We need a small electric capstan winch for inshore fishing boats. The crews haul pots and anchors by hand or with worn-out hydraulics, usually one person on a wet deck in gloves. They use 12 mm rope and want to work it with one hand, with no more than 10 kg on the tail. It should haul 200 kg at 11 m/min or better, and 100 kg at 22 m/min or better, for an hour at a stretch. Changing speed can wait until the rope is slack, but it should take less than 50 N and the setting must stay put. Let go of the switch, or lose the battery, and the hauling load must stay where it is. A fouled anchor can put 800 kg on the rope, and that mustn't bend or break anything.

The boats have 24 V behind a 40 A breaker and a footswitch. Their decks are already cut: a 135 mm hole and four M8 studs that stand 40 mm proud. One pair of studs is 144 mm apart on a line 91.5 mm from the hole's centre; the other is 110 mm apart, 70 mm out on the opposite side. The drum stands upright. Keep it under 260 mm above the deck and 330 mm below, and under 28 kg. It lives in salt spray all year. The motor has to come out from below with the rest still bolted down.

Plan on 2,000 a year at a middle price: solid, not a yacht ornament. We have ordinary turning, milling, gear cutting, grinding, sheet cutting, welding and assembly, and we can buy in castings, forgings, mouldings, heat treatment, plating, paint, motors and catalogue parts.

---

**What the rope asks of the motor**

The drum's waist is 106 mm, so 12 mm rope runs on a 118 mm centreline. 200 kg is 1,960 N, or 116 N m at the drum. At 12.4 m/min that is 407 W on the rope; with about 90% gear efficiency the motor gives 450 W. I choose a 24 V permanent-magnet motor of 550 W at 2,000 rpm, which draws 31 A (744 W) at full output and leaves room under the breaker.

Such a motor stalls at several times its rated torque, so I size the drive for 9,810 N on the rope instead of the 7,850 N asked. That is 9,810 × 0.059 = 580 N m at the drum, and, before losses, 9.7 N m at the motor, 3.7 times its rating. I also carry 2,750 N as a short-time working pull. It takes 570 W at the drum, so it is not an hourly rating.

**Getting two speeds from one motor**

Slowing the motor electrically adds no pull. With only the fast ratio, 2.63 N m × 29.2 × 0.9 / 0.059 m gives 1,170 N, well short of 1,960 N. The gears must change.

A worm would give the reduction in one step and might hold the load. At about 50% efficiency, though, hauling 200 kg at 11 m/min takes some 40 A, all that the breaker passes, and it still needs a change gear. Spur gears waste less.

Three stages do it: 14:66, then 14:46 or 23:37, then 13:50. The totals are 59.6:1 and 29.2:1, so the drum turns at 33.6 or 68.6 rpm. Both middle pairs have a 45 mm centre distance, so one sliding cluster serves both. Constantly meshed gears with a dog clutch would also work, but need running bushes and a clutch sleeve. Shifting happens only with slack rope, so sliding gears are enough.

**Fitting the cut deck**

The whole winch is 521 mm long and cannot stand on the deck. The flanges sit on the studs, with drum and gearcase above and motor and brake below. The motor shares the hole's centre; the drum's axis lies 30 mm to one side. That lets the output shaft's 20 mm tail pass the motor pinion with 11.7 mm between them.

Three M6 tie rods screw into the base flange and run through the motor into the brake housing. Their nuts are reached from below, under the brake cover. Motor and brake then slide off downward while the gearcase stays bolted down.

**Carrying the side pull**

The front bearing, an NJ207, sits in a nose inside the drum, 48.5 mm from the rope. The rear NJ202 is 135 mm farther back. The rope alone puts 9,810 × 183.5 / 135 = 13.3 kN on the front bearing; in the case's front wall it would see about 17 kN. Adding the worst direction of the gear force gives 21 kN, against a static rating near 48 kN. Eight gussets carry this load from the nose to the case.

The drum takes its torque through a 32-tooth spline of module 1. With all teeth sharing, it bears about 28 MPa on the aluminium. A single 8 × 7 key over the hub's 35 mm would press at roughly 370 MPa, too much for the casting.

**Changing gear without catching two speeds**

The cluster travels 22 mm: 13.5 mm out of the slow pair, 1 mm free, then 7.5 mm into the fast pair. The entering tooth ends are pointed so that the free drum turns to meet them. A lever outside turns a crank, whose pin moves a fork on an 8 mm rail. A sprung 5 mm ball drops into a shallow cone at each end. Spur teeth give no end thrust, so the ball has only weight and shocks to resist.

**Holding the load**

A bought 4 N m brake on the motor's tail is closed by springs and opened by current. Through the gears it holds 4 × 59.6 / 0.059 = 4,040 N in slow and 1,980 N in fast. On the drum it would need 59.6 times the torque for the same hold.

**Materials and how they are made**

- *Gearcase, base flange, brake housing and cover:* pressure die-cast A380, machined and painted. At 2,000 a year the dies allow walls near 4 mm and cored bosses. They ask for draft, and 0.6 mm of stock on machined faces.
- *Drum:* gravity die-cast A356, heat treated, turned and broached. Its thicker walls suit this process.
- *Gears, countershaft and layshaft:* 16MnCr5, turned, hobbed, case hardened and ground where they fit. The cluster is hobbed as two pieces and then welded, because the fork's 5.5 mm groove leaves no run-out for a hob.
- *Output shaft:* hardened 420 stainless. O-rings, grease and clamped faces keep salt water off all but its threaded end. The sleeve under the drum seal is 316 with hard chrome.
- *Shift parts:* investment-cast 316 lever and phosphor bronze fork, bronze spindle, laser-cut 316 cover and 304 crank.
- *Seals:* fibre gaskets at the loaded joints; rubber under the two covers and round the cables.

Motor, brake, bearings, lip seals, O-rings, keys, circlips, dowels and screws are bought.

**Order of assembly**

1. Press the drum seal and dowels into the gearcase. Build the three shafts with their gears and bearings.
2. Lay the shafts in mesh with the fork, slide them into the case and add the rail. Close with gasket and base flange, which already holds the motor seal.
3. Build the shift cover complete, enter its pin in the fork's flared slot and screw it down.
4. Pin the pinion into the motor. Fit tie rods, motor, brake housing and nuts, then brake, cables and cover.
5. Fill with grease from above and fit the breather. Add seal sleeve, drum, O-ring, washer and nut.

**Check against the brief**

- *200 kg at 11 m/min:* met by calculation, 12.4 m/min.
- *100 kg at 22 m/min:* met by calculation, 25.4 m/min.
- *An hour's hauling:* to be tested; about 450 W is needed from a 550 W motor.
- *Tail under 10 kg:* three turns at a friction of 0.2 give 43:1, so 45 N. To be tested with wet rope.
- *Shift under 50 N, and staying put:* estimated at 20 to 41 N at the lever's tip; to be tested in wet gloves, shocks included.
- *Hold without power:* met at the drum for both hauling loads, 4,040 N against 1,960 and 1,980 N against 980, as long as the tail is held or made fast. Missed between the speeds, where nothing holds the drum. The brake needs its own switched pole; wired across the motor, it could be held open by a motor driven backwards. The buyer must say whether the boats' footswitch has such a pole.
- *800 kg on a fouled anchor:* to be tested. Flank pressure in the slow and final pairs is the tightest, estimated at 2,100 MPa at 9,810 N against 2,400.
- *24 V, 40 A:* met while hauling, 31 A at rated output and at most 2 A through the brake's fuse. A stalled motor draws more and relies on the breaker; whether that trips before the windings overheat must be worked out from both makers' curves.
- *Deck hole and studs:* met; the hub is about 132 mm across at the deck's 135 mm hole, and the studs, at the spacing asked, pass through 27 mm of flange in 10 mm holes, which leaves 13 mm for washer and nut. The brake housing is wider than the deck's hole, so motor and brake come off for mounting and go back on from below.
- *Height:* met, 228 mm above the deck against 260, and 293 mm below against 330.
- *Mass:* met, about 24 kg, or under 26 kg with grease, against 28.
- *Motor out from below:* met; three nuts free it together with the brake, and its 127 mm passes the hole. The motor seal's bore is then open and grease would run out, so a 17 mm rubber bung to close it comes in the box.
- *Salt spray:* to be tested. The brass detent cap, the bare drum under its stainless washer and the output shaft's threaded end are most open to attack; if they pit, they need a coating or a cover.
- *Middle price:* not costed; makers' prices for 2,000 a year are needed first.

Two weak spots must go. The brake slips under a full stall pull, so the user must ease the tail. Between speeds the drum is free of the brake, so the lever must never be moved under load. The output shaft needs a pawl that keeps it from running back at 580 N m, wherever the lever stands; shifting must then be tried again, since the drum can give way to the teeth in only one direction. Still to be worked out are the pawl's place among the gears, its teeth and pin, which at a 50 mm radius would carry 11.6 kN, their seats in the casting, and its spring. The model below has no pawl yet, and the winch can't be released until it does.

The other weak spots stay open. A few shifts in a hundred will need a nudge on the drum, and the pawl may add to them; unless the buyer allows that, the tooth points must be made steeper. The countershaft's keyway starts 1 mm from its pinion and needs an endurance test; if it cracks, the keyway must start farther back. The fork has only 5 mm of metal beside its bore. The detent cap's neck is 0.75 mm thick, so it is tightened to just 3 N m. The stress in both is still to be worked out.

design.py (build123d, millimetres) builds the pieces and their assembly, and ends with product, the parts list, where each made piece names the folder of its shop programs. Its other words: bodies: what moves as one, the first standing still; joins: how the copies of a body hold; joints: a tree, each at 0 in the pose drawn; holds_by: the pair that keeps a setting, or hand, or load; stops: copies that meet at the end of a range; loops: pins that close a linkage; couples: gears, screws, belts and cables; followers: pushed along until they touch; springs: their two ends; cables: drawn only; order: each copy with the way it comes from, and how far; show: about six seconds of the product at work; stands: false if it is held, hung or bolted down; mounted: what a wall, door or bench holds; along: threaded on before the wire is fixed; pushed: stays until it is moved on; carries: the load of its use; yearly: how many are made in a year; spec: the ratings, loads, sizes and flows of such a product; tolerances: datums, sizes and fits that matter, by piece. Part 1 of 2:

FILE: design.py
"""Two-speed 24 V capstan: motor with brake, three spur stages with a sliding cluster, waisted drum."""
from functools import cache
from math import acos, asin, atan2, cos, degrees, dist, radians, sin, sqrt, tan

from build123d import *

# Pieces on the main axes are drawn with z along the drum's axis, from the skirt's edge toward the motor.


def polar(r, angle, about=(0, 0)):
    return about[0] + r * cos(radians(angle)), about[1] + r * sin(radians(angle))


def heading(a, b):
    return degrees(atan2(b[1] - a[1], b[0] - a[0]))


def pair(*points):
    return [(side * x, y) for x, y in points for side in (1, -1)]


# Castings and seals
DRAFT, CORE_DRAFT, WALL, LAND = 1, 1.5, 4, 3
STOCK = 0.6  # on cast faces that are machined
GASKET, GAP = 0.5, 0.4  # free and clamped
GASKET_LAP = 0.5  # the case gasket stands so far into the gear room, clear of the first wheel
PRESS, TIGHT, JOURNAL = 0.03, 0.02, 0.01  # interference of press fits, of dowels and of m5 journals

# Gears: module, teeth, profile shift
MOTOR_PINION, FIRST_WHEEL = (1, 14, 0.3), (1, 66, -0.3)
SLOW_PINION, SLOW_WHEEL = (1.5, 14, 0.3), (1.5, 46, -0.3)
FAST_PINION, FAST_WHEEL = (1.5, 23, 0), (1.5, 37, 0)
FINAL_PINION, OUTPUT_WHEEL = (2, 13, 0.35), (2, 50, -0.35)
SPLINE, HUB_SPLINE = (1, 32, 0), (1, 32, 0.1)  # the drum's involute spline, on the shaft and in the hub
BACKLASH = 0.08  # off each gear's teeth
ROOF, ROOF_W = 40, 2  # slope and width of the two facets that point a tooth which slides into mesh
FIRST_SPAN, SHIFT_SPAN, FINAL_SPAN = (a[0] * (a[1] + b[1]) / 2 for a, b in (
    (MOTOR_PINION, FIRST_WHEEL), (SLOW_PINION, SLOW_WHEEL), (FINAL_PINION, OUTPUT_WHEEL)))

# Axes
OFFSET = 30
OUT, MOTOR = (0, 0), (0, -OFFSET)
COUNTER = polar(FINAL_SPAN, 251.5)
REACH = dist(MOTOR, COUNTER)
LAY = polar(FIRST_SPAN, heading(MOTOR, COUNTER) + degrees(acos((REACH**2 + FIRST_SPAN**2 - SHIFT_SPAN**2) / (2 * REACH * FIRST_SPAN))), MOTOR)
RAIL, RAIL_D, RAIL_Z, RAIL_L = (-62, -41.5), 8, 8, 100

# Standard parts: bore, outside, width
B202, B204, B207 = (15, 35, 11), (20, 47, 14), (35, 72, 17)  # ISO 15 bearings, ball or roller
J15, J20, J35 = (size[0] + JOURNAL for size in (B202, B204, B207))
DRUM_SEAL, MOTOR_SEAL = (45, 62, 8), (17, 30, 7)  # DIN 3760
# DIN 6885 keys: width, height, length, depth in the shaft, shaft, middle along z
WHEEL_KEY, TWINS = (10, 8, 36, 5, 35, 28), (0, 180)  # the output wheel takes two, for the stall torque
FEATHER_KEY, FIRST_KEY, BRAKE_KEY = (6, 6, 45, 3.5, 20, 71.5), (5, 5, 10, 3, 17, 102.3), (5, 5, 16, 3, 14, 348)
# DIN 471 circlips: groove, thickness, width, lug
CLIP35, CLIP20 = (33, 1.5, 3.9, 5.6), (19, 1.2, 2.6, 4)
PIN_D, PIN_L = 3, 16  # ISO 8752 spring pins
DOWEL_D, DOWEL_L, DOWEL_SLIP = 6, 16, 6.04
DRUM_WASHER = (21, 44, 8)  # DIN 7349
PLUG_AT, PLUG_D, PLUG_L, PLUG_RING = (0, 58), 12, 9, (12.2, 18, 1.5)  # filler and breather M12 x 1.5, sheltered by the drum's skirt

# Drum
DRUM_END, RIM_R, BAND, WAIST_Z, WAIST_R, SKIRT_R = -115, 69, 8, -69, 53, 84
HUB_FRONT, HUB_BACK, HUB_R, THREAD_D, NUT_H, SHAFT_END = -83, -42, 25, 20, 10, -104
HUB_BORE, MOUTH_D, MOUTH_END, STEM_D, SPLINE_END = 30.5, 35, -77, 29.4, -53.5  # an O-ring 29 x 3.5 between mouth and stem keeps the spline dry
DRAIN_AT, DRAIN_D, DRAIN_LEAN = (28, -86), 5, 33  # empties the recess when the drum stands upright
FLINGER_D, FLINGER_T, SLEEVE_GROOVE = 72, 2, (38.1, -36.5, -33.8)  # the seal sleeve roofs the seal, and holds an O-ring 35 x 2

# Gear train along z
NOSE_END, NOSE_SEAT, FRONT_SEAT, REAR_SEAT, END_PLAY = -39, -29, 7, 109, 0.4
WHEEL_HUB, WHEEL_FRONT, WHEEL_BACK = 9, 23, 47
SLOW_Z, SLOW_FACE, FAST_FACE, FIRST_FACE, GROOVE, NEUTRAL = 48, 13.5, 7.5, 9, 5.5, 1
TRAVEL, CLUSTER_END = SLOW_FACE + FAST_FACE + NEUTRAL, SLOW_Z + SLOW_FACE + GROOVE + FAST_FACE
FAST_END = CLUSTER_END + TRAVEL
FAST_Z = FAST_END - FAST_FACE
FIRST_Z, MOTOR_TIP, MOTOR_PIN_Z, SHANK_D, SHANK_END = 98.5, 109, 116, 11, 125
SHAFT_BACK = REAR_SEAT + B202[2]

# Gearcase and base flange
CASE_FRONT, CASE_R, BELLY_R, RIBS = 1.5, 82, 78, (33, 47)
FLANGE_Z, CASE_BACK, BASE_BACK, HUB_END = 86, 98.6, 113, 127.6
BASE_Z, FLOOR = CASE_BACK + GAP, CASE_FRONT + WALL
HEIGHT, FLANGE_TOP, FLANGE_SIDE, TOP_CORNER, FOOT = 115, 94, (88, -10), (85, 72), 68
DECK_HOLES, DECK_D = pair((72, 61.5), (55, -100)), 10  # for M8 studs
UPPER_SCREWS, LOWER_SCREWS = pair(polar(75.5, sum(RIBS) / 2)), pair((67.5, -81.5))
CASE_SCREWS, DOWELS = UPPER_SCREWS + LOWER_SCREWS, [(-48, 72), (75.5, -62)]
CASE_SCREW_Z, POCKET_Z, RELIEF_D = 106, 122.5, 29
BELLY_BOSS, BELLY_BOSS_R = (-37, -86), 6
BOSS_FACE, BOSS_BACK, CASE_PARTING = -105.6, 92, 89
GUSSETS, GUSSET_R = 8, 74  # round the nose, under the drum
SEATS_TOP = FRONT_SEAT + B204[2]

# Motor and brake
MOTOR_R, MOTOR_Z, MOTOR_BACK = 63.5, HUB_END + GAP, 289.6
SPIGOT_D, SPIGOT_H, PILOT_D = 80, 3, 40
MOTOR_SCREWS = [polar(52, a) for a in (30, 150, 270)]  # tie rods, from the base flange through the motor into the brake housing
TIE_L, TIE_THREAD, TIE_WASHER = 190, 13.5, (6.4, 12, 1.6)
NECK_Z, NECK_R, SHOULDER_Z, BELL_Z, BELL_R, BELL_END = MOTOR_BACK + GAP, 65.5, 319, 331, 78, 392.6
BRAKE_Z, BRAKE_L, BRAKE_SCREWS = 333, 42.3, [polar(36, a) for a in (90, 210, 330)]
NECK_SCREW_Z, NECK_LAND = NECK_Z + 6, 2.5  # the land bears on the motor's gasket
LID_Z, LID_END, LID_R = BELL_END + GAP, 403, 80.5
LID_SCREWS = [polar(74, a) for a in (45, 135, 225, 315)]
LEAD_Z, LEAD_ANGLES, LEAD_D, BUSH_HOLE = 314, (92, 102), 5.5, 8.5
PAD_TOP, GLAND_Z, GLAND_SPAN, GLAND_T, CABLE_D, GLAND_HOLE = 83.5, 383, 32, 6, 8.5, 13
SLEEVE_D, SLEEVE_L = 6, 5  # the gland's screws seat on sleeves, which set its squeeze

# Shift cover, drawn from the middle of its outer face, z outward
COVER_AT, COVER, COVER_T, COVER_PITCH, PIVOT = (54.5, -37.5), 74, 4, 62, (0, 14.5)
COVER_SCREWS = pair((COVER_PITCH / 2, COVER_PITCH / 2), (COVER_PITCH / 2, -COVER_PITCH / 2))
PLATE, PLATE_Y, PLATE_T = (59, 16), -12, 0.5
RIVETS, RIVET_D, RIVET_L, RIVET_DEPTH = pair((26, PLATE_Y)), 1.6, 3, 2.8  # ISO 8746 grooved pins in blind holes, shanks
SPINDLE_D, BUSH_D, COLLAR_D, COLLAR_H, BUSH_END, SPINDLE_TOP = 10, 16, 31, 3, -25.8, 14
LEVER_Z, LEVER_TOP, LEVER_L, SWING, DETENT_R, LEVER_PIN_Z = COLLAR_H + 0.2, 20, 33, 30, 11, 9
CRANK_R, CRANK_T, CRANK_Z, RING_Z = 22.5, 8, -34, -4
BALL_D, SEAT_D, SEAT_ANGLE, CAP_THREAD, CAP_L, CAP_AF, CAP_H, SPRING_TOP = 5, 3.5, 118, 8, 10, 11, 7, 24.5
SEAT_DEPTH = 0.1  # to the cone that the ball sits in
BALL_Z = COLLAR_H - SEAT_DEPTH - SEAT_D / 2 / tan(radians(SEAT_ANGLE / 2)) + BALL_D / 2 / sin(radians(SEAT_ANGLE / 2))
FORK_PLAY, SLOT_Z = 2 * CRANK_R * sin(radians(SWING)) - TRAVEL, COVER_AT[0] - CRANK_R * sin(radians(SWING))
BLADE_Z, SLOT_W, SLOT_FLARE, FORK_FLANK, FORK_R = SLOW_Z + SLOW_FACE, 6.1, 1, -10, 9
SLOT_FLOOR = 0  # on the rail's axis: the slot parts the fork's bore into two lands
FORK_FRONT = SEATS_TOP + 1  # so long that the crank's pin can't pass its end, wherever it stands
BLADE_FRONT, BLADE_BACK = BLADE_Z + 0.1, BLADE_Z + GROOVE - FORK_PLAY - 0.1  # the fork runs clear in both speeds


def drafted(sketch, start, end, angle=DRAFT, edge=0):
    """The sketch at z = start, narrowing toward z = end, where its edge may be rounded."""
    solids = []
    for face in sketch.faces():
        solid = Solid.extrude(Pos(0, 0, start) * face, (0, 0, end - start))
        solid = solid.draft(solid.faces() - solid.faces().filter_by(Plane.XY), Plane((0, 0, start), z_dir=(0, 0, end - start)), angle)
        solids.append(solid.fillet(edge, solid.edges().group_by(Axis.Z)[-1 if end > start else 0]) if edge else solid)
    return Part(solids)


def blended(sketch, r):
    """The sketch with every corner of its outline rounded, inside and outside."""
    return Sketch([Face(f.outer_wire().offset_2d(r).offset_2d(-2 * r).offset_2d(r)) for f in sketch.faces()])


def outward(points, turn=0, about=(0, 0)):
    """Places at the points, each with its x pointing away from the middle."""
    return [Pos(p) * Rot(0, 0, heading(about, p) + turn) for p in points]


def rounds(points, d, start, end, angle=0):
    """Round bars at the points, of diameter d at z = start and narrowing toward z = end."""
    h = abs(end - start)
    planes = [Plane((x, y, start), x_dir=(1, 0, 0), z_dir=(0, 0, end - start)) for x, y in points]
    return Part([Solid.make_cone(d / 2, d / 2 - h * tan(radians(angle)), h, p) if angle else Solid.make_cylinder(d / 2, h, p) for p in planes])


def cored(points, d, mouth, floor):
    """The cored hole that a bore of diameter d is cut from."""
    up = 1 if mouth > floor else -1
    return rounds(points, d - STOCK, mouth + up, floor + up * STOCK / 2, DRAFT)


def lead_in(points, d, mouth, floor):
    """The cast chamfer that leads a ring into its bore."""
    return rounds(points, d + 1.6, mouth, mouth + (1.5 if floor > mouth else -1.5), 45)


def turned(*outline):
    """A body of revolution about z through corners (r, z), or (r, z, fillet radius)."""
    with BuildPart() as body:
        with BuildSketch(Plane.XZ) as section:
            with BuildLine():
                Polyline(*[c[:2] for c in outline], close=True)
            make_face()
            for c in outline:
                if len(c) > 2:
                    fillet(section.vertices().sort_by_distance(c[:2])[0], c[2])
        revolve(axis=Axis.Z)
    return body.part


def stepped(start, *steps, lead=0.5):
    """Corners (r, z) of a shaft of steps (diameter, to z), its ends chamfered by lead; a step may add its own chamfers, front and back."""
    outline = [(0, start)]
    for k, (d, end, *own) in enumerate(steps):
        front, back = own or (lead * (k == 0), lead * (k == len(steps) - 1))
        outline += dict.fromkeys([(d / 2 - front, start), (d / 2, start + front), (d / 2, end - back), (d / 2 - back, end)])
        start = end
    return [*outline, (0, start)]


def tip_d(gear):
    return gear[0] * (gear[1] + 2 + 2 * gear[2])


def addendum(gear):
    return gear[0] * (1 + gear[2])


def root_r(gear):
    return tip_d(gear) / 2 - 2.25 * gear[0]


def tooth_points(gear, face, way):
    """What is ground off the teeth's ends at z = face, which looks along way, so that each ends in a roof and finds its gap."""
    with BuildPart() as facets:
        with BuildSketch(Plane((root_r(gear) + 0.1, 0, face), x_dir=(0, way, 0), z_dir=(1, 0, 0))):
            rise = ROOF_W * tan(radians(ROOF))
            Polygon((-ROOF_W, -rise), (0, 0), (ROOF_W, -rise), (ROOF_W, 1), (-ROOF_W, 1), align=None)
        extrude(amount=2.25 * gear[0], dir=(1, 0, 0))
    return [facets.solid().rotate(Axis.Z, k * 360 / gear[1]) for k in range(gear[1])]


def tooth_gaps(gear, start, end):
    """What the hob cuts from a blank: 20 degree involute gaps, with a tooth on +x."""
    m, teeth, shift = gear
    base, root, tip = m * teeth / 2 * cos(radians(20)), root_r(gear), tip_d(gear) / 2 + 0.1
    involute = lambda a: degrees(tan(a) - a)
    half = 90 / teeth - degrees((2 * shift * m * tan(radians(20)) - BACKLASH) / (m * teeth)) - involute(radians(20))
    low = max(base, root + 0.4 * m)
    flank = [polar(r, half + involute(acos(base / r))) for r in (low, (low + tip) / 2, tip)]
    foot = polar(root, heading(OUT, flank[0]) - degrees(0.3 * m / root))
    with BuildPart() as gaps:
        with BuildSketch(Plane.XY.offset(start)):
            with BuildLine():
                side = ThreePointArc(*flank)
                TangentArc(flank[0], foot, tangent=-(side % 0))
                mirror(about=Plane.XZ)
                Line(foot, (foot[0], -foot[1]))
                Polyline(flank[2], (tip + 1, 0), (flank[2][0], -flank[2][1]))
            make_face()
        extrude(amount=end - start, dir=(0, 0, 1))
    return Part([gaps.solid().rotate(Axis.Z, (k + 0.5) * 360 / teeth) for k in range(teeth)])


def key_seat(key):
    """The floor of a key's seat, on the +x side of its shaft."""
    return Plane((key[4] / 2 - key[3], 0, key[5]), x_dir=(0, 0, 1), z_dir=(1, 0, 0))


def shaft_keyway(key):
    with BuildPart() as way:
        with BuildSketch(key_seat(key)):
            SlotOverall(key[2], key[0])
        extrude(amount=key[1])
    return way.part


def keyway_top(key):
    return key[4] / 2 - key[3] + key[1] + 0.3


def hub_keyway(key, play=0):
    return Solid.make_box(keyway_top(key), key[0] + play, 200, Plane((0, -(key[0] + play) / 2, key[5] - 100)))


def twins(shape):
    return [Rot(0, 0, turn) * shape for turn in TWINS]


def chamfered_bore(d, start, end, lead=0.6):
    """Corners (r, z) of a bore with both mouths chamfered."""
    return [(0, start), (d / 2 + lead, start), (d / 2, start + lead), (d / 2, end - lead), (d / 2 + lead, end), (0, end)]


def cross_hole(z, d=PIN_D):
    return Solid.make_cylinder(d / 2, 24, Plane((-12, 0, z), z_dir=(1, 0, 0)))


def drilled(points, d, mouth, floor, tip=140):
    """Blind holes that end in the drill's point."""
    up = 1 if mouth > floor else -1
    hole = turned((0, mouth), (d / 2, mouth), (d / 2, floor), (0, floor - up * d / 2 / tan(radians(tip / 2))))
    return Part([Pos(p) * hole.solid() for p in points])


def tapped(points, d, pitch, mouth, depth, tip=140):
    """Blind threads, depth along z from their mouths, drilled two pitches deeper."""
    deeper = depth + (2 if depth > 0 else -2) * pitch
    return rounds(points, d, mouth, mouth + depth) + drilled(points, d - pitch, mouth, mouth + deeper, tip)


# ---- Drum and gear train

def drum_flank():
    """From the rim to the skirt: (r, z), and the radius of the arc that ends there."""
    ends = (RIM_R - 2, DRUM_END + BAND), (SKIRT_R - 1, -BAND)
    front, back = (((z - WAIST_Z) ** 2 + (r - WAIST_R) ** 2) / (2 * (r - WAIST_R)) for r, z in ends)
    return [ends[0], (WAIST_R, WAIST_Z, front), (*ends[1], back)]


RECESS = [(DRUM_WASHER[1] / 2 + 1.5, HUB_FRONT), (50, DRUM_END + 15, 4), (57, DRUM_END)]
HOLLOW = [(SKIRT_R - 7, 0), (SKIRT_R - 8, -6), (59.5, -23, 60), (48, -44, 60), (42.8, -64, 40), (41, -82, 4), (HUB_R + 2, HUB_FRONT + 11, 4), (HUB_R, HUB_BACK)]  # the wall thins toward the skirt
DRUM_BORE = [*chamfered_bore(MOUTH_D, HUB_FRONT, MOUTH_END)[:3], (MOUTH_D / 2, MOUTH_END), (HUB_BORE / 2, MOUTH_END), *chamfered_bore(HUB_BORE, MOUTH_END, HUB_BACK)[3:]]
DRAIN = Plane((-DRAIN_AT[0], 0, DRAIN_AT[1]), z_dir=(-sin(radians(DRAIN_LEAN)), 0, cos(radians(DRAIN_LEAN))))


def drum_outside(stock=0):
    rim, waist, skirt = drum_flank()
    with BuildPart() as drum:
        with BuildSketch(Plane.XZ):
            with BuildLine():
                r0, r1, r2 = ((r + stock, z) for r, z, *_ in (rim, waist, skirt))
                out, low, high = RIM_R + stock, DRUM_END - stock, stock
                Polyline((0, low), (out - 1, low), (out, low + 1), (out, rim[1] - 1), r0)
                RadiusArc(r0, r1, waist[2])
                RadiusArc(r1, r2, skirt[2])
                Polyline(r2, (r2[0] + 1, 1 - BAND), (r2[0] + 1, high - 0.5), (r2[0] + 0.5, high), (0, high), (0, low))
            make_face()
        revolve(axis=Axis.Z)
    return drum.part


def hub_spline():
    return rounds([OUT], tip_d(HUB_SPLINE), MOUTH_END - 1, HUB_BACK + 1) - tooth_gaps(HUB_SPLINE, MOUTH_END - 1, HUB_BACK + 1)


def make_drum():
    with BuildPart() as drum:
        add(drum_outside())
        add(turned((0, HUB_FRONT), *RECESS, (0, DRUM_END)), mode=Mode.SUBTRACT)
        add(turned((0, 0), *HOLLOW, (0, HUB_BACK)), mode=Mode.SUBTRACT)
        add(turned(*DRUM_BORE), mode=Mode.SUBTRACT)
        add(hub_spline(), mode=Mode.SUBTRACT)
        add(DRAIN.location * rounds([OUT], DRAIN_D, -1, 14), mode=Mode.SUBTRACT)
    return drum.part


SEAL_SLEEVE = [(0, HUB_BACK), (FLINGER_D / 2, HUB_BACK), (FLINGER_D / 2, HUB_BACK + FLINGER_T), (DRUM_SEAL[0] / 2, HUB_BACK + FLINGER_T),
               (DRUM_SEAL[0] / 2, NOSE_SEAT - 3), (DRUM_SEAL[0] / 2 - 1.4, NOSE_SEAT), (0, NOSE_SEAT)]  # 25 degrees lead it into the lip


def make_seal_sleeve():
    with BuildPart() as sleeve:
        add(turned(*SEAL_SLEEVE))
        add([turned(*chamfered_bore(B207[0], HUB_BACK, NOSE_SEAT)), rounds([OUT], *SLEEVE_GROOVE)], mode=Mode.SUBTRACT)
    return sleeve.part


SLIDE_D, LAY_NECK, SLEEVE_SEAT, WHEEL_SEAT = FEATHER_KEY[4] - 0.04, 17.5, B207[0] - 0.05, WHEEL_KEY[4] - 0.02
OUTPUT_SHAFT = stepped(SHAFT_END, (THREAD_D, HUB_FRONT + 1), (STEM_D, MOUTH_END, 0.6, 0), (tip_d(SPLINE), SPLINE_END, 0.6, 0), (STEM_D, HUB_BACK),
                       (SLEEVE_SEAT, NOSE_SEAT + 0.5, 0.6, 0), (J35, NOSE_SEAT + B207[2]), (42, WHEEL_HUB),
                       (WHEEL_SEAT, WHEEL_BACK + 5), (30, REAR_SEAT - 12), (20, REAR_SEAT), (J15, SHAFT_BACK), lead=1)
COUNTERSHAFT = stepped(FRONT_SEAT, (J20, FRONT_SEAT + B204[2]), (22, WHEEL_FRONT - 1), (tip_d(FINAL_PINION), SLOW_Z),
                       (SLIDE_D, REAR_SEAT), (J15, SHAFT_BACK))
LAYSHAFT = stepped(FRONT_SEAT, (J15, FRONT_SEAT + B202[2]), (LAY_NECK, SLOW_Z), (tip_d(SLOW_PINION), BLADE_Z, 0, addendum(SLOW_PINION)), (LAY_NECK, FAST_Z),
                   (tip_d(FAST_PINION), FAST_END, addendum(FAST_PINION), 0), (FIRST_KEY[4] + PRESS, REAR_SEAT), (J15, SHAFT_BACK))
PINION_SHANK = stepped(FIRST_Z - 0.5, (tip_d(MOTOR_PINION), MOTOR_TIP), (SHANK_D - 0.02, SHANK_END), lead=0.3)
CLUSTER_HUB, CLUSTER_SEAT, DISH_R, DISH_W, DISH_DEPTH = 35, 32, 22.5, 10, 8.5  # the dish lightens what hangs on the detent


def clip_groove(clip, z):
    return rounds([OUT], 40, z, z + clip[1] + 0.1) - rounds([OUT], clip[0], z, z + clip[1] + 0.1)


def make_output_shaft():
    with BuildPart() as shaft:
        add(turned(*OUTPUT_SHAFT))
        add([clip_groove(CLIP35, WHEEL_BACK), *twins(shaft_keyway(WHEEL_KEY))], mode=Mode.SUBTRACT)
        add(tooth_gaps(SPLINE, MOUTH_END, SPLINE_END), mode=Mode.SUBTRACT)
        add(rounds([OUT], 22, HUB_FRONT - 2, HUB_FRONT + 1) - rounds([OUT], THREAD_D - 2.2, HUB_FRONT - 2, HUB_FRONT + 1), mode=Mode.SUBTRACT)  # thread relief
    return shaft.part


def make_countershaft():
    with BuildPart() as shaft:
        add(turned(*COUNTERSHAFT))
        add(tooth_gaps(FINAL_PINION, WHEEL_FRONT - 1, SLOW_Z), mode=Mode.SUBTRACT)
        add([clip_groove(CLIP20, FAST_END), shaft_keyway(FEATHER_KEY)], mode=Mode.SUBTRACT)
    return shaft.part


def make_layshaft():
    with BuildPart() as shaft:
        add(turned(*LAYSHAFT))
        add(tooth_gaps(SLOW_PINION, SLOW_Z, BLADE_Z), mode=Mode.SUBTRACT)
        add(tooth_gaps(FAST_PINION, FAST_Z, FAST_END), mode=Mode.SUBTRACT)
        add(tooth_points(SLOW_PINION, BLADE_Z, 1) + tooth_points(FAST_PINION, FAST_Z, -1), mode=Mode.SUBTRACT)
        add(shaft_keyway(FIRST_KEY), mode=Mode.SUBTRACT)
    return shaft.part


def make_motor_pinion():
    with BuildPart() as pinion:
        add(turned(*PINION_SHANK))
        add(tooth_gaps(MOTOR_PINION, FIRST_Z - 0.5, MOTOR_TIP), mode=Mode.SUBTRACT)
        add(cross_hole(MOTOR_PIN_Z), mode=Mode.SUBTRACT)
    return pinion.part

OUTPUT_BLANK = stepped(WHEEL_HUB, (54, WHEEL_FRONT), (tip_d(OUTPUT_WHEEL), WHEEL_BACK))
FIRST_BLANK = stepped(FAST_END, (28, FIRST_Z), (tip_d(FIRST_WHEEL), FIRST_Z + FIRST_FACE), lead=0.3)

CLUSTER_BLANK = stepped(SLOW_Z, (tip_d(SLOW_WHEEL), BLADE_Z, addendum(SLOW_WHEEL), 0), (CLUSTER_HUB, BLADE_Z + GROOVE), (CLUSTER_SEAT - 0.04, CLUSTER_END))
FAST_BLANK = stepped(BLADE_Z + GROOVE, (tip_d(FAST_WHEEL), CLUSTER_END, 0.3, addendum(FAST_WHEEL)))


def keyed_blank(blank, key, play=0):
    with BuildPart() as wheel:
        add(turned(*blank))
        add([turned(*chamfered_bore(key[4], blank[0][1], blank[-1][1])), hub_keyway(key, play)], mode=Mode.SUBTRACT)
    return wheel.part


def make_output_wheel():
    with BuildPart() as wheel:
        add(keyed_blank(OUTPUT_BLANK, WHEEL_KEY))
        add(twins(hub_keyway(WHEEL_KEY))[1], mode=Mode.SUBTRACT)
        add(tooth_gaps(OUTPUT_WHEEL, WHEEL_FRONT, WHEEL_BACK), mode=Mode.SUBTRACT)
    return wheel.part


def make_first_wheel():
    with BuildPart() as wheel:
        add(keyed_blank(FIRST_BLANK, FIRST_KEY))
        add(tooth_gaps(FIRST_WHEEL, FIRST_Z, FIRST_Z + FIRST_FACE), mode=Mode.SUBTRACT)
    return wheel.part


def make_cluster():
    with BuildPart() as cluster:
        add(keyed_blank(CLUSTER_BLANK, FEATHER_KEY, 0.1))
        add(tooth_gaps(SLOW_WHEEL, SLOW_Z, BLADE_Z), mode=Mode.SUBTRACT)
        add(tooth_points(SLOW_WHEEL, SLOW_Z, -1), mode=Mode.SUBTRACT)
        inner, outer, floor = DISH_R - DISH_W / 2, DISH_R + DISH_W / 2, SLOW_Z + DISH_DEPTH
        add(turned((inner, SLOW_Z), (outer, SLOW_Z), (outer, floor, 1), (inner, floor, 1)), mode=Mode.SUBTRACT)
    return cluster.part


def make_fast_wheel():
    with BuildPart() as wheel:
        add(turned(*FAST_BLANK))
        add(turned(*chamfered_bore(CLUSTER_SEAT, BLADE_Z + GROOVE, CLUSTER_END)), mode=Mode.SUBTRACT)
        add(tooth_gaps(FAST_WHEEL, BLADE_Z + GROOVE, CLUSTER_END), mode=Mode.SUBTRACT)
        add(tooth_points(FAST_WHEEL, CLUSTER_END, 1), mode=Mode.SUBTRACT)
    return wheel.part


# ---- Gearcase and base flange

def case_outline(grow, inside=False):
    """Two circles and their tangents; outside with ribs and the channels between them, inside with the upper screw bosses."""
    lean = -degrees(asin((CASE_R - BELLY_R) / OFFSET))
    top, low = polar(CASE_R + grow, lean), polar(BELLY_R + grow, lean, MOTOR)
    with BuildSketch() as outline:
        with BuildLine():
            ThreePointArc(top, (0, CASE_R + grow), (-top[0], top[1]))
            ThreePointArc(low, (0, -OFFSET - BELLY_R - grow), (-low[0], low[1]))
            for a, b in zip(pair(top), pair(low)):
                Line(a, b)
        make_face()
        ribs = [polar(CASE_R + grow - 5, a) for a in RIBS] + [polar(BELLY_R + grow - 5, -65, MOTOR)]
        if inside:
            with Locations(*outward(UPPER_SCREWS)):
                SlotCenterPoint((8, 0), (0, 0), 12, mode=Mode.SUBTRACT)
        else:
            with Locations(*outward(pair(*ribs), 180)):
                Circle(7.5)
            with Locations(*outward(pair(polar(CASE_R + grow - 1, sum(RIBS) / 2)))):
                SlotCenterPoint((5, 0), (0, 0), 9, mode=Mode.SUBTRACT)
    return blended(outline.sketch, 4 if inside else 3)


def case_mouth(grow=0):
    return case_outline((CASE_BACK - CASE_FRONT) * tan(radians(DRAFT)) - WALL + grow, inside=True)


def flange_outline():
    corner, foot = pair(TOP_CORNER), pair((FOOT, -HEIGHT))
    with BuildSketch() as outline:
        with BuildLine():
            ThreePointArc(corner[0], (0, FLANGE_TOP), corner[1])
            for a, side, b in zip(corner, pair(FLANGE_SIDE), foot):
                ThreePointArc(a, side, b)
            Line(*foot)
        make_face()
        fillet(outline.vertices(), 14)
    return outline.sketch


def flange_coring(face, floor):
    """The trough in a flange's joint face that keeps its metal thin, round the bosses of its holes."""
    with BuildSketch() as island:
        add(case_mouth(LAND + 0.3))
        for points, r in ((DECK_HOLES, DECK_D / 2 + LAND + 0.3), (CASE_SCREWS, 9), (DOWELS, DOWEL_D / 2 + LAND)):
            with Locations(*outward(points)):
                Circle(r)
                Rectangle(r + 6, LAND, align=(Align.MAX, Align.CENTER))
    trough = drafted(Sketch([Face(flange_outline().wire().offset_2d(-LAND))]), face, floor, CORE_DRAFT)
    return trough - drafted(blended(island.sketch, 2), floor, face, CORE_DRAFT)


def window_outline():
    with BuildSketch() as window:
        Rectangle(COVER - 11, COVER - 11)
        with Locations(*COVER_SCREWS):
            Circle(5.5, mode=Mode.SUBTRACT)
        fillet(window.vertices(), 2)
    return window.sketch


ON_BOSS = Location(Plane((BOSS_FACE, COVER_AT[1], COVER_AT[0]), x_dir=(0, 0, 1), z_dir=(-1, 0, 0)))


def window_core(beyond=1):
    """The die's slide, reaching so far beyond the boss, with a pin for each screw."""
    with BuildPart() as core:
        add([drafted(window_outline(), 2, -52, CORE_DRAFT), rounds(COVER_SCREWS[::2], 4, 2, -16.5, DRAFT), rounds(COVER_SCREWS[1::2], 4, 2, -18.5, DRAFT)])
        with BuildSketch(Plane.XY.offset(2)):
            Rectangle(COVER - 4, COVER - 4)
        extrude(amount=beyond)
    return ON_BOSS * core.part


def corner_core(beyond=1):
    """The slide that hollows the boss's long front corner from below."""
    with BuildSketch() as slot:
        with Locations((COVER_SCREWS[3][0], 0)):
            SlotOverall(16, 6, rotation=90)
    below = Location(Plane((BOSS_FACE + 29, COVER_AT[1], COVER_AT[0]), x_dir=(0, 0, 1), z_dir=(0, -1, 0)))
    return below * (drafted(slot.sketch, COVER / 2 + 4, COVER_PITCH / 2 - 2, 3) + extrude(Pos(0, 0, COVER / 2 + 4) * slot.sketch, beyond, mode=Mode.PRIVATE))


@cache
def gearcase_room():
    """What the die's core forms: the gear room round the bearing bosses, and the nose."""
    with BuildPart() as room:
        add(drafted(case_mouth(), CASE_BACK + STOCK, FLOOR, edge=2))
        with BuildSketch(mode=Mode.PRIVATE) as bosses:
            for at, d, ribs in ((COUNTER, B204[1], (-50, 0, 50)), (LAY, B202[1], (0,)), (RAIL, RAIL_D, (0,))):
                with Locations(at):
                    Circle(d / 2 + 5)
                with Locations(*[place for turn in ribs for place in outward([at], turn, MOTOR)]):
                    Rectangle(55, WALL + 1, align=(Align.MIN, Align.CENTER))
        add(drafted(blended(bosses.sketch, 2), FLOOR - 1, SEATS_TOP, CORE_DRAFT), mode=Mode.SUBTRACT)
        add(rounds([OUT], B207[1] + 2, SEATS_TOP + 1, NOSE_SEAT + B207[2], DRAFT))
        add([cored([OUT], B207[1], NOSE_SEAT + B207[2], NOSE_SEAT), cored([OUT], DRUM_SEAL[1], NOSE_SEAT, NOSE_END)])
        add([lead_in([COUNTER], B204[1], SEATS_TOP, FRONT_SEAT), lead_in([LAY], B202[1], SEATS_TOP, FRONT_SEAT)])
        add(rounds([PLUG_AT], PLUG_D + 8, FLOOR - 1, FLOOR + 5, 3), mode=Mode.SUBTRACT)
        add(cored([PLUG_AT], PLUG_D - 1.5, FLOOR + 5, CASE_FRONT + 1.5))
        add([cored([COUNTER], B204[1], SEATS_TOP, FRONT_SEAT), cored([LAY], B202[1], SEATS_TOP, FRONT_SEAT), cored([RAIL], RAIL_D, SEATS_TOP, RAIL_Z)])
        add([rounds([COUNTER], RELIEF_D + 10, FRONT_SEAT + 1, FLOOR, 5), rounds([LAY], RELIEF_D, FRONT_SEAT + 1, FLOOR, 5)])
    return room.part


def nose():
    """The neck that carries the front bearing into the drum, with the gussets that lead the rope's pull to the walls."""
    with BuildSketch() as ribs, PolarLocations(GUSSET_R / 2 + 16, GUSSETS, 180 / GUSSETS):
        Rectangle(GUSSET_R - 28, WALL + 1)
    slope = turned((0, NOSE_SEAT), (40, NOSE_SEAT), (GUSSET_R, CASE_FRONT - 3, 3), (GUSSET_R + 0.5, FLOOR), (0, FLOOR))
    neck = turned((0, NOSE_END), (35, NOSE_END, 1), (35.5, NOSE_SEAT - 4.5, 1.5), (40.5, NOSE_SEAT - 4.5, 3), (41.5, CASE_FRONT, 3), (46, CASE_FRONT), (46, FLOOR), (0, FLOOR))
    return neck + (drafted(ribs.sketch, CASE_FRONT + 1, NOSE_SEAT - 1, CORE_DRAFT) & slope)


@cache
def gearcase_casting():
    wall = drafted(case_outline((FLANGE_Z - CASE_FRONT) * tan(radians(DRAFT))), FLANGE_Z, CASE_FRONT, edge=2.5)
    with BuildSketch() as side:
        with Locations((BOSS_FACE - 1.6, COVER_AT[1])):
            RectangleRounded(60, COVER + 3.5, 2.5, align=(Align.MIN, Align.CENTER))
    boss = drafted(side.sketch, CASE_PARTING, COVER_AT[0] - COVER / 2 - 1.5, edge=2)
    with BuildPart() as root:
        add([wall, boss])
        split(bisect_by=Plane.XY.offset(FLANGE_Z), keep=Keep.BOTTOM)
        fillet([e for e in new_edges(wall, boss, combined=root.part) if e.center().Z < FLANGE_Z - 1], 4)
    with BuildPart() as case:
        add([drafted(flange_outline(), CASE_PARTING, FLANGE_Z, edge=1.5), wall])
        fillet(case.faces().filter_by(Plane.XY).sort_by(Axis.Z)[1].inner_wires()[0].edges(), 2.5)
        add(drafted(flange_outline(), CASE_PARTING, CASE_BACK + STOCK))
        with BuildSketch(mode=Mode.PRIVATE) as lugs, Locations(*outward(LOWER_SCREWS, 180, MOTOR)):
            SlotCenterPoint((4, 0), (0, 0), 12)
        add([drafted(lugs.sketch, FLANGE_Z + 1, FLANGE_Z - 7.5, 3), rounds(UPPER_SCREWS, 16, FLANGE_Z + 1, FLANGE_Z - 7.5, 3)])
        add([nose(), Pos(*BELLY_BOSS, CASE_FRONT) * turned((0, 1), (BELLY_BOSS_R, 1), (BELLY_BOSS_R - 0.5, -1.5, 1), (0, -1.5))])
        add(rounds([OUT], DRUM_SEAL[1] + 0.8, NOSE_END, NOSE_END + 2.5, 20), mode=Mode.SUBTRACT)  # leads the seal in from outside
        add([root.part, boss, drafted(side.sketch, CASE_PARTING, BOSS_BACK)])
        for core in (gearcase_room(), window_core(), corner_core(), flange_coring(CASE_BACK + STOCK, FLANGE_Z + WALL + 0.5)):
            add(core, mode=Mode.SUBTRACT)
        add([cored(CASE_SCREWS, 5, CASE_BACK, CASE_BACK - 15), cored(DOWELS, DOWEL_D - 0.4, CASE_BACK, CASE_BACK - 8)], mode=Mode.SUBTRACT)
        corner = COVER_AT[1] - COVER_PITCH / 2
        add([rounds([(-73, corner)], 7, CASE_BACK, FLANGE_Z - 3, 2), rounds([(-82.5, corner)], 4.5, BOSS_BACK + 1, FLANGE_Z - 3, 2)], mode=Mode.SUBTRACT)
        for end in (FLANGE_Z - 4, CASE_BACK + STOCK):
            add(rounds(DECK_HOLES, DECK_D + 2 * abs(end - CASE_PARTING) * tan(radians(2)), end, CASE_PARTING, 2), mode=Mode.SUBTRACT)
    return case.part


def make_gearcase():
    with BuildPart() as case:
        add(gearcase_casting())
        split(bisect_by=Plane.XY.offset(CASE_BACK), keep=Keep.BOTTOM)
        split(bisect_by=Plane.YZ.offset(BOSS_FACE), keep=Keep.TOP)
        for at, d, floor in ((OUT, B207[1], NOSE_SEAT), (OUT, DRUM_SEAL[1], NOSE_END), (COUNTER, B204[1], FRONT_SEAT), (LAY, B202[1], FRONT_SEAT), (PLUG_AT, PLUG_D, CASE_FRONT)):
            add(rounds([at], d, floor, WHEEL_FRONT), mode=Mode.SUBTRACT)  # H7 seats, in which the outer rings slide, and the plug's thread
        add(drilled([RAIL], RAIL_D + 0.05, WHEEL_FRONT, RAIL_Z - 0.5), mode=Mode.SUBTRACT)
        add(drilled(DOWELS, DOWEL_D - TIGHT, CASE_BACK, CASE_BACK - 9), mode=Mode.SUBTRACT)
        add(tapped(CASE_SCREWS, 6, 1, CASE_BACK, -14.5), mode=Mode.SUBTRACT)
        add(ON_BOSS * tapped(COVER_SCREWS, 5, 0.8, 0, -12.5), mode=Mode.SUBTRACT)
    return case.part


BASE_SCREWS = [(x, y - OFFSET) for x, y in MOTOR_SCREWS]
SEAL_FLOOR = HUB_END + SPIGOT_H - MOTOR_SEAL[2] - 0.3


@cache
def base_casting():
    front, seats = BASE_Z - STOCK, [OUT, COUNTER, LAY]
    with BuildPart() as base:
        add(drafted(flange_outline(), front, BASE_BACK, edge=1.5))
        add(Pos(MOTOR) * turned((0, BASE_BACK - 2), (MOTOR_R + 3, BASE_BACK - 2), (MOTOR_R + 3, BASE_BACK), (MOTOR_R + 0.3, BASE_BACK, 2), (MOTOR_R, HUB_END + STOCK),
                                (SPIGOT_D / 2 + STOCK, HUB_END + STOCK), (SPIGOT_D / 2 + STOCK / 2, HUB_END + SPIGOT_H + STOCK), (0, HUB_END + SPIGOT_H + STOCK)))
        with BuildSketch(mode=Mode.PRIVATE) as dish:
            add(case_mouth())
            with Locations(*CASE_SCREWS):
                Circle(8.5, mode=Mode.SUBTRACT)
            with Locations(RAIL):
                Circle(RAIL_D / 2 + 2.5, mode=Mode.SUBTRACT)
                Rectangle(20, WALL + 1, align=(Align.MAX, Align.CENTER), mode=Mode.SUBTRACT)
        add([drafted(blended(dish.sketch, 2), front, REAR_SEAT, 2, 1), flange_coring(front, BASE_BACK - WALL - 2)], mode=Mode.SUBTRACT)
        with BuildSketch(mode=Mode.PRIVATE) as hub:
            with Locations(MOTOR):
                Circle(MOTOR_R - LAND)
            with Locations(RAIL):
                Circle(RAIL_D / 2 + WALL, mode=Mode.SUBTRACT)
            for at in seats:
                with Locations(*outward([at], about=MOTOR)):
                    Circle(B202[1] / 2 + LAND, mode=Mode.SUBTRACT)
                    Rectangle(40, WALL, align=(Align.MIN, Align.CENTER), mode=Mode.SUBTRACT)
            Rectangle(2 * BASE_SCREWS[0][0], WALL, mode=Mode.SUBTRACT)  # braces the output shaft's seat against the rope's pull
            with Locations(*outward(BASE_SCREWS, about=MOTOR)):
                SlotCenterPoint((5, 0), (0, 0), 12, mode=Mode.SUBTRACT)
        add(drafted(blended(hub.sketch, 1.5), REAR_SEAT, POCKET_Z, CORE_DRAFT), mode=Mode.SUBTRACT)
        top = HUB_END + SPIGOT_H + STOCK
        add(rounds([MOTOR], SPIGOT_D - 2 * LAND, top, POCKET_Z + WALL, 5), mode=Mode.SUBTRACT)
        add([rounds([MOTOR], MOTOR_SEAL[1] + 2 * WALL, POCKET_Z + 1, top, 3), rounds([MOTOR], MOTOR_SEAL[1] + 13, POCKET_Z + 1, POCKET_Z - 2, 3)])
        add([cored(seats, B202[1], REAR_SEAT, SHAFT_BACK + END_PLAY), rounds(seats, RELIEF_D, SHAFT_BACK - 1, SHAFT_BACK + 1.5, 5)], mode=Mode.SUBTRACT)
        add([lead_in(seats, B202[1], REAR_SEAT, SHAFT_BACK), cored(BASE_SCREWS, 5, HUB_END, HUB_END - TIE_THREAD - 1)], mode=Mode.SUBTRACT)
        add([cored([MOTOR], MOTOR_SEAL[1], HUB_END + SPIGOT_H, SEAL_FLOOR), rounds([MOTOR], MOTOR_SEAL[0] + 1.2, POCKET_Z - 2, HUB_END, 2)], mode=Mode.SUBTRACT)
        add([cored([RAIL], RAIL_D, BASE_Z, RAIL_Z + RAIL_L), cored(DOWELS, DOWEL_D - 0.4, BASE_Z, BASE_Z + 8)], mode=Mode.SUBTRACT)
        add(rounds(CASE_SCREWS, 12, BASE_BACK, CASE_SCREW_Z, 3), mode=Mode.SUBTRACT)
        add(rounds(DECK_HOLES, DECK_D + 1, BASE_BACK, front, 2), mode=Mode.SUBTRACT)
    return base.part


def make_base_flange():
    top = HUB_END + SPIGOT_H
    with BuildPart() as base:
        add(base_casting())
        split(bisect_by=Plane.XY.offset(BASE_Z), keep=Keep.TOP)
        split(bisect_by=Plane.XY.offset(top), keep=Keep.BOTTOM)
        add(rounds([MOTOR], 2 * MOTOR_R + 2, HUB_END, top) - rounds([MOTOR], SPIGOT_D - 0.04, HUB_END, top), mode=Mode.SUBTRACT)
        add(rounds([OUT, COUNTER, LAY], B202[1], REAR_SEAT, SHAFT_BACK + END_PLAY), mode=Mode.SUBTRACT)
        add(rounds([MOTOR], MOTOR_SEAL[1], SEAL_FLOOR, top), mode=Mode.SUBTRACT)
        add(drilled([RAIL], RAIL_D + 0.05, BASE_Z, RAIL_Z + RAIL_L + 0.5), mode=Mode.SUBTRACT)
        add(drilled(DOWELS, DOWEL_SLIP, BASE_Z, BASE_Z + 9), mode=Mode.SUBTRACT)
        add([rounds(CASE_SCREWS, 6.6, BASE_Z, CASE_SCREW_Z), tapped(BASE_SCREWS, 6, 1, HUB_END, -TIE_THREAD)], mode=Mode.SUBTRACT)
    return base.part


# ---- Brake housing

def radial(angle, r, z):
    return Location(Plane((*polar(r, angle), z), x_dir=(0, 0, 1), z_dir=(*polar(1, angle), 0)))


def bell_mouth():
    with BuildSketch() as mouth:
        Circle(BELL_R + 1 - WALL)
        with Locations(*LID_SCREWS):
            Circle(4, mode=Mode.SUBTRACT)
    return blended(mouth.sketch, 3)


GLAND_SCREWS = [(0, GLAND_SPAN / 2), (0, -GLAND_SPAN / 2)]
ON_PAD = radial(90, PAD_TOP, GLAND_Z)


@cache
def housing_casting():
    front, back, web = NECK_Z - STOCK, BELL_END + STOCK, BRAKE_Z - 3
    with BuildPart() as housing:
        add(turned((0, front), (NECK_R, front), (NECK_R + 0.5, SHOULDER_Z + 2, 5), (BELL_R, BELL_Z - 2, 7), (BELL_R + 1, back), (0, back)))
        with BuildSketch(Plane.XZ.offset(-PAD_TOP - 1), mode=Mode.PRIVATE) as plan:
            with Locations((0, back)):
                Trapezoid(48, 21, 88, rotation=180, align=(Align.CENTER, Align.MIN))
            fillet(plan.vertices().group_by(Axis.Y)[0], 8)
        with BuildPart(mode=Mode.PRIVATE) as pad:
            extrude(plan.sketch, amount=16, dir=(0, -1, 0))
            split(bisect_by=Plane((0, PAD_TOP, GLAND_Z), z_dir=(0, 1, -tan(radians(DRAFT)))), keep=Keep.BOTTOM)
        add(pad.part)
        fillet(housing.edges(Select.NEW).filter_by(lambda e: e.center().Z < back - 1), 3)
        add(drafted(bell_mouth(), back, web, edge=1.5), mode=Mode.SUBTRACT)
        with BuildSketch(mode=Mode.PRIVATE) as bay:
            Circle(BELL_R - 1)
            Rectangle(GLAND_SPAN + 12, BELL_R, align=(Align.CENTER, Align.MIN), mode=Mode.INTERSECT)
        add(drafted(bay.sketch, back, GLAND_Z - 8), mode=Mode.SUBTRACT)
        add(rounds([OUT], 90, web, BRAKE_Z + STOCK, 10))  # the brake's seat
        with BuildSketch(mode=Mode.PRIVATE) as bore:
            Circle(MOTOR_R - NECK_LAND)
            with Locations(*outward(MOTOR_SCREWS)):
                SlotCenterPoint((10, 0), (0, 0), 21, mode=Mode.SUBTRACT)
        add(drafted(blended(bore.sketch, 2), front, web - LAND, edge=1), mode=Mode.SUBTRACT)
        add(rounds(BRAKE_SCREWS, 8.8, web - 1, BRAKE_Z - 10, 3))
        with BuildSketch(mode=Mode.PRIVATE) as wells, Locations(*outward(MOTOR_SCREWS)):  # a socket wrench reaches the nuts through them
            SlotCenterPoint((2, 0), (0, 0), 17)
        add(drafted(wells.sketch, BRAKE_Z + 1, NECK_SCREW_Z, CORE_DRAFT), mode=Mode.SUBTRACT)
        add(cored([OUT], PILOT_D, BRAKE_Z + STOCK, web - WALL), mode=Mode.SUBTRACT)
    return housing.part


def make_brake_housing():
    with BuildPart() as housing:
        add(housing_casting())
        split(bisect_by=Plane.XY.offset(NECK_Z), keep=Keep.TOP)
        split(bisect_by=Plane.XY.offset(BELL_END), keep=Keep.BOTTOM)
        add(rounds([OUT], 92, BRAKE_Z, BRAKE_Z + 1), mode=Mode.SUBTRACT)
        add(rounds([OUT], PILOT_D, SHOULDER_Z, BRAKE_Z), mode=Mode.SUBTRACT)
        add([rounds(MOTOR_SCREWS, 6.6, NECK_Z, NECK_SCREW_Z), rounds(BRAKE_SCREWS, 4, BRAKE_Z - 10, BRAKE_Z)], mode=Mode.SUBTRACT)
        add(tapped(LID_SCREWS, 4, 0.7, BELL_END, -11.5), mode=Mode.SUBTRACT)
        add([radial(a, NECK_R, LEAD_Z) * rounds([OUT], BUSH_HOLE, 2, -7) for a in LEAD_ANGLES], mode=Mode.SUBTRACT)
        add([ON_PAD * rounds([OUT], GLAND_HOLE, 1, -14), ON_PAD * rounds(GLAND_SCREWS, 4, 1, -16)], mode=Mode.SUBTRACT)
    return housing.part

@cache
def lid_casting():
    front = LID_Z - STOCK
    with BuildPart() as lid:
        add(rounds([OUT], 2 * LID_R, front, LID_END, CORE_DRAFT))
        fillet(lid.edges().group_by(Axis.Z)[-1], 2.5)
        with BuildSketch(mode=Mode.PRIVATE) as dish:
            Circle(BELL_R + 1 - WALL)
            with Locations(*LID_SCREWS):
                Circle(5.5, mode=Mode.SUBTRACT)
        add(drafted(blended(dish.sketch, 3), front, LID_END - 3, 3, 1.5), mode=Mode.SUBTRACT)
        add(rounds(LID_SCREWS, 5.2, front, LID_END, 2), mode=Mode.SUBTRACT)
    return lid.part


def make_brake_cover():
    with BuildPart() as lid:
        add(lid_casting())
        split(bisect_by=Plane.XY.offset(LID_Z), keep=Keep.TOP)
    return lid.part


def make_lead_bush():
    r, hole = LEAD_D / 2 - 0.25, BUSH_HOLE / 2 + 0.2  # it grips the lead, and is tight in its hole
    return turned((r, -8), (hole - 0.5, -8), (hole + 0.7, -5.8), (hole + 0.7, -5.2), (hole, -5.2), (hole, 0), (5.5, 0), (5, 15, 1.5), (r, 15))


def make_cable_gland():
    with BuildPart() as gland:
        with BuildSketch() as oval:
            SlotOverall(GLAND_SPAN + 14, 18, rotation=90)
        extrude(amount=GLAND_T)
        add([rounds([OUT], 16, GLAND_T, GLAND_T + 4, 10), rounds([OUT], GLAND_HOLE + 0.4, 0, -6, 2)])
        add([rounds([OUT], CABLE_D - 0.7, -6, GLAND_T + 4), rounds(GLAND_SCREWS, SLEEVE_D, 0, GLAND_T)], mode=Mode.SUBTRACT)
    return gland.part


# ---- Gaskets

def gasket(outer, inner, *holes):
    with BuildPart() as sheet:
        with BuildSketch():
            add(outer)
            add(inner, mode=Mode.SUBTRACT)
            for points, d in holes:
                with Locations(*points):
                    Circle(d / 2, mode=Mode.SUBTRACT)
        extrude(amount=GASKET, dir=(0, 0, 1))
    return sheet.part


def ring_gasket(outer, inner, screws, d):
    with BuildSketch() as opening:
        Circle(inner)
        with Locations(*screws):
            Circle(d / 2 + 3.5, mode=Mode.SUBTRACT)
    return gasket(Face(Wire.make_circle(outer)), blended(opening.sketch, 2), (screws, d))


def make_case_gasket():
    with BuildSketch() as opening:
        add(case_mouth(-GASKET_LAP))
        with Locations(RAIL):
            Circle(9)
    return gasket(flange_outline(), opening.sketch, (CASE_SCREWS + DOWELS, 6.4), (DECK_HOLES, DECK_D))


def make_shift_gasket():
    return gasket(cover_outline(), window_outline(), (COVER_SCREWS, 5.3))


def make_motor_gasket():
    return ring_gasket(MOTOR_R, 53, MOTOR_SCREWS, 6.6)


def make_brake_gasket():
    return ring_gasket(LID_R, BELL_R - WALL, LID_SCREWS, 4.5)


# ---- Shift

def cover_outline():
    with BuildSketch() as outline:
        RectangleRounded(COVER, COVER, 2)
    return outline.sketch


def make_shift_cover():
    with BuildPart() as cover:
        extrude(cover_outline(), amount=-COVER_T)
        add([rounds(COVER_SCREWS, 5.5, 0, -COVER_T), drilled(RIVETS, RIVET_D, 0, -RIVET_DEPTH, 118)], mode=Mode.SUBTRACT)
        with Locations(PIVOT):
            CounterSinkHole(BUSH_D / 2, BUSH_D / 2 + 0.5, counter_sink_angle=90)
    return cover.part


def make_position_plate():
    with BuildPart() as plate:
        with BuildSketch():
            with Locations((0, PLATE_Y)):
                RectangleRounded(*PLATE, 0.5)
            with Locations(*RIVETS):
                Circle(RIVET_D / 2 + 0.2, mode=Mode.SUBTRACT)
        extrude(amount=PLATE_T)
    return plate.part


BUSH = stepped(BUSH_END, (BUSH_D - 1.2, -COVER_T - 1), (BUSH_D + PRESS, 0), (COLLAR_D, COLLAR_H))
DETENTS = [polar(DETENT_R, 90 + a) for a in (SWING, -SWING)]
SPINDLE = stepped(CRANK_Z, (SPINDLE_D - 0.06, SPINDLE_TOP))
RING_GROOVE, CRANK_PIN_Z = (7.6, 2), CRANK_Z + CRANK_T / 2  # for an O-ring 7.5 x 1.5


def make_spindle_bush():
    with BuildPart() as bush:
        add(turned(*BUSH))
        add([rounds([OUT], SPINDLE_D, BUSH_END, COLLAR_H), rounds([OUT], SPINDLE_D + 0.8, BUSH_END, BUSH_END + 1.5, 22), drilled(DETENTS, SEAT_D, COLLAR_H, COLLAR_H - SEAT_DEPTH, SEAT_ANGLE)], mode=Mode.SUBTRACT)
    return bush.part


def make_spindle():
    low, high = RING_Z - RING_GROOVE[1] / 2, RING_Z + RING_GROOVE[1] / 2
    with BuildPart() as spindle:
        add(turned(*SPINDLE))
        add(rounds([OUT], SPINDLE_D, low, high) - rounds([OUT], RING_GROOVE[0], low, high), mode=Mode.SUBTRACT)
        add([cross_hole(LEVER_PIN_Z), cross_hole(CRANK_PIN_Z)], mode=Mode.SUBTRACT)
    return spindle.part


def make_crank():
    with BuildPart() as crank:
        with BuildSketch(Plane.XY.offset(CRANK_Z)):
            with Locations((0, -CRANK_R / 2)):
                SlotCenterToCenter(CRANK_R, 18, rotation=90)
        extrude(amount=CRANK_T)
        add([rounds([at], d, CRANK_Z, CRANK_Z + CRANK_T) for at, d in ((OUT, SPINDLE_D), ((0, -CRANK_R), DOWEL_D - PRESS))], mode=Mode.SUBTRACT)
        add(cross_hole(CRANK_PIN_Z), mode=Mode.SUBTRACT)
    return crank.part


@cache
def lever_casting():
    with BuildSketch() as plan:
        Circle(PIN_L / 2 + 0.3)
        with Locations((0, DETENT_R)):
            Circle(6)
        Polygon((-4, 0), (-2.5, -LEVER_L), (2.5, -LEVER_L), (4, 0), align=None)
    with BuildPart() as lever:
        extrude(Pos(0, 0, LEVER_Z) * blended(plan.sketch, 1.5), amount=LEVER_TOP - LEVER_Z, dir=(0, 0, 1))
        fillet(lever.edges().group_by(Axis.Z)[-1], 0.8)
        with BuildSketch(Plane.YZ), Locations((-10, LEVER_TOP - 9)):
            RectangleRounded(LEVER_L, LEVER_TOP, 3, align=(Align.MAX, Align.MAX))
        extrude(amount=10, both=True, mode=Mode.SUBTRACT)
    return lever.part


def make_lever():
    with BuildPart() as lever:
        add(lever_casting())
        add(drilled([OUT], SPINDLE_D, LEVER_Z, SPINDLE_TOP + 1, 118), mode=Mode.SUBTRACT)
        add(tapped([(0, DETENT_R)], CAP_THREAD, 1, LEVER_TOP, -CAP_L - 1.5, 118), mode=Mode.SUBTRACT)
        add([rounds([(0, DETENT_R)], BALL_D + 0.2, LEVER_Z, LEVER_TOP), cross_hole(LEVER_PIN_Z)], mode=Mode.SUBTRACT)
    return lever.part


CAP_TOP, CAP_RELIEF = LEVER_TOP + CAP_H, 2


def make_detent_cap():
    corner = CAP_AF / sqrt(3)
    with BuildPart() as cap:
        with BuildSketch(Plane.XY.offset(LEVER_TOP)):
            RegularPolygon(corner, 6)
        extrude(amount=CAP_H)
        add(turned((0, LEVER_TOP), (corner + 0.1, LEVER_TOP), (corner + 0.1, CAP_TOP - 0.6), (CAP_AF / 2 - 0.1, CAP_TOP), (0, CAP_TOP)), mode=Mode.INTERSECT)
        add(turned(*stepped(LEVER_TOP - CAP_L, (CAP_THREAD, LEVER_TOP - CAP_RELIEF), (CAP_THREAD - 1.3, LEVER_TOP + 1))))
        add(rounds([OUT], BALL_D + 0.2, LEVER_TOP - CAP_L, SPRING_TOP), mode=Mode.SUBTRACT)
    return cap.part


SPRING_D, SPRING_WIRE, SPRING_FREE, SPRING_Z = 5, 1, 23, BALL_Z + 2


def make_detent_spring():
    return rounds([OUT], SPRING_D, 0, SPRING_TOP - SPRING_Z) - rounds([OUT], SPRING_D - 2 * SPRING_WIRE, 0, SPRING_TOP - SPRING_Z)


@cache
def fork_casting():
    with BuildPart() as fork:
        with BuildSketch(Plane.XY.offset(FORK_FRONT)):
            with Locations((FORK_FLANK, 0)):
                RectangleRounded(FORK_R - FORK_FLANK, 2 * FORK_R, FORK_R - 1, align=(Align.MIN, Align.CENTER))
        extrude(amount=BLADE_BACK - FORK_FRONT)
        with BuildSketch(Plane.XY.offset(BLADE_FRONT)) as blade:
            with Locations(Rot(0, 0, heading(RAIL, COUNTER))):
                Rectangle(dist(RAIL, COUNTER), 12, align=(Align.MIN, Align.CENTER))
                with Locations((dist(RAIL, COUNTER), 0)):
                    Circle(CLUSTER_HUB / 2 + 8)
                    Circle(CLUSTER_HUB / 2 + 1, mode=Mode.SUBTRACT)
                    Rectangle(30, 60, align=(Align.MIN, Align.CENTER), mode=Mode.SUBTRACT)
            fillet(blade.vertices().filter_by(lambda v: v.X > 10), 2)
        extrude(amount=BLADE_BACK - BLADE_FRONT)
    return fork.part


def make_fork():
    with BuildPart() as fork:
        add(fork_casting())
        add(rounds([OUT], RAIL_D + 0.05, FORK_FRONT, BLADE_BACK), mode=Mode.SUBTRACT)
        with Locations((SLOT_FLOOR, 0, SLOT_Z)):
            Box(SLOT_FLOOR - FORK_FLANK + 1, 2 * FORK_R + 2, SLOT_W, align=(Align.MAX, Align.CENTER, Align.CENTER), mode=Mode.SUBTRACT)
        with BuildSketch(Plane.XZ), Locations((FORK_FLANK, SLOT_Z)):
            RegularPolygon(SLOT_W / 2 + SLOT_FLARE, 4)  # flares the slot's mouth
        extrude(amount=10, both=True, mode=Mode.SUBTRACT)
    return fork.part
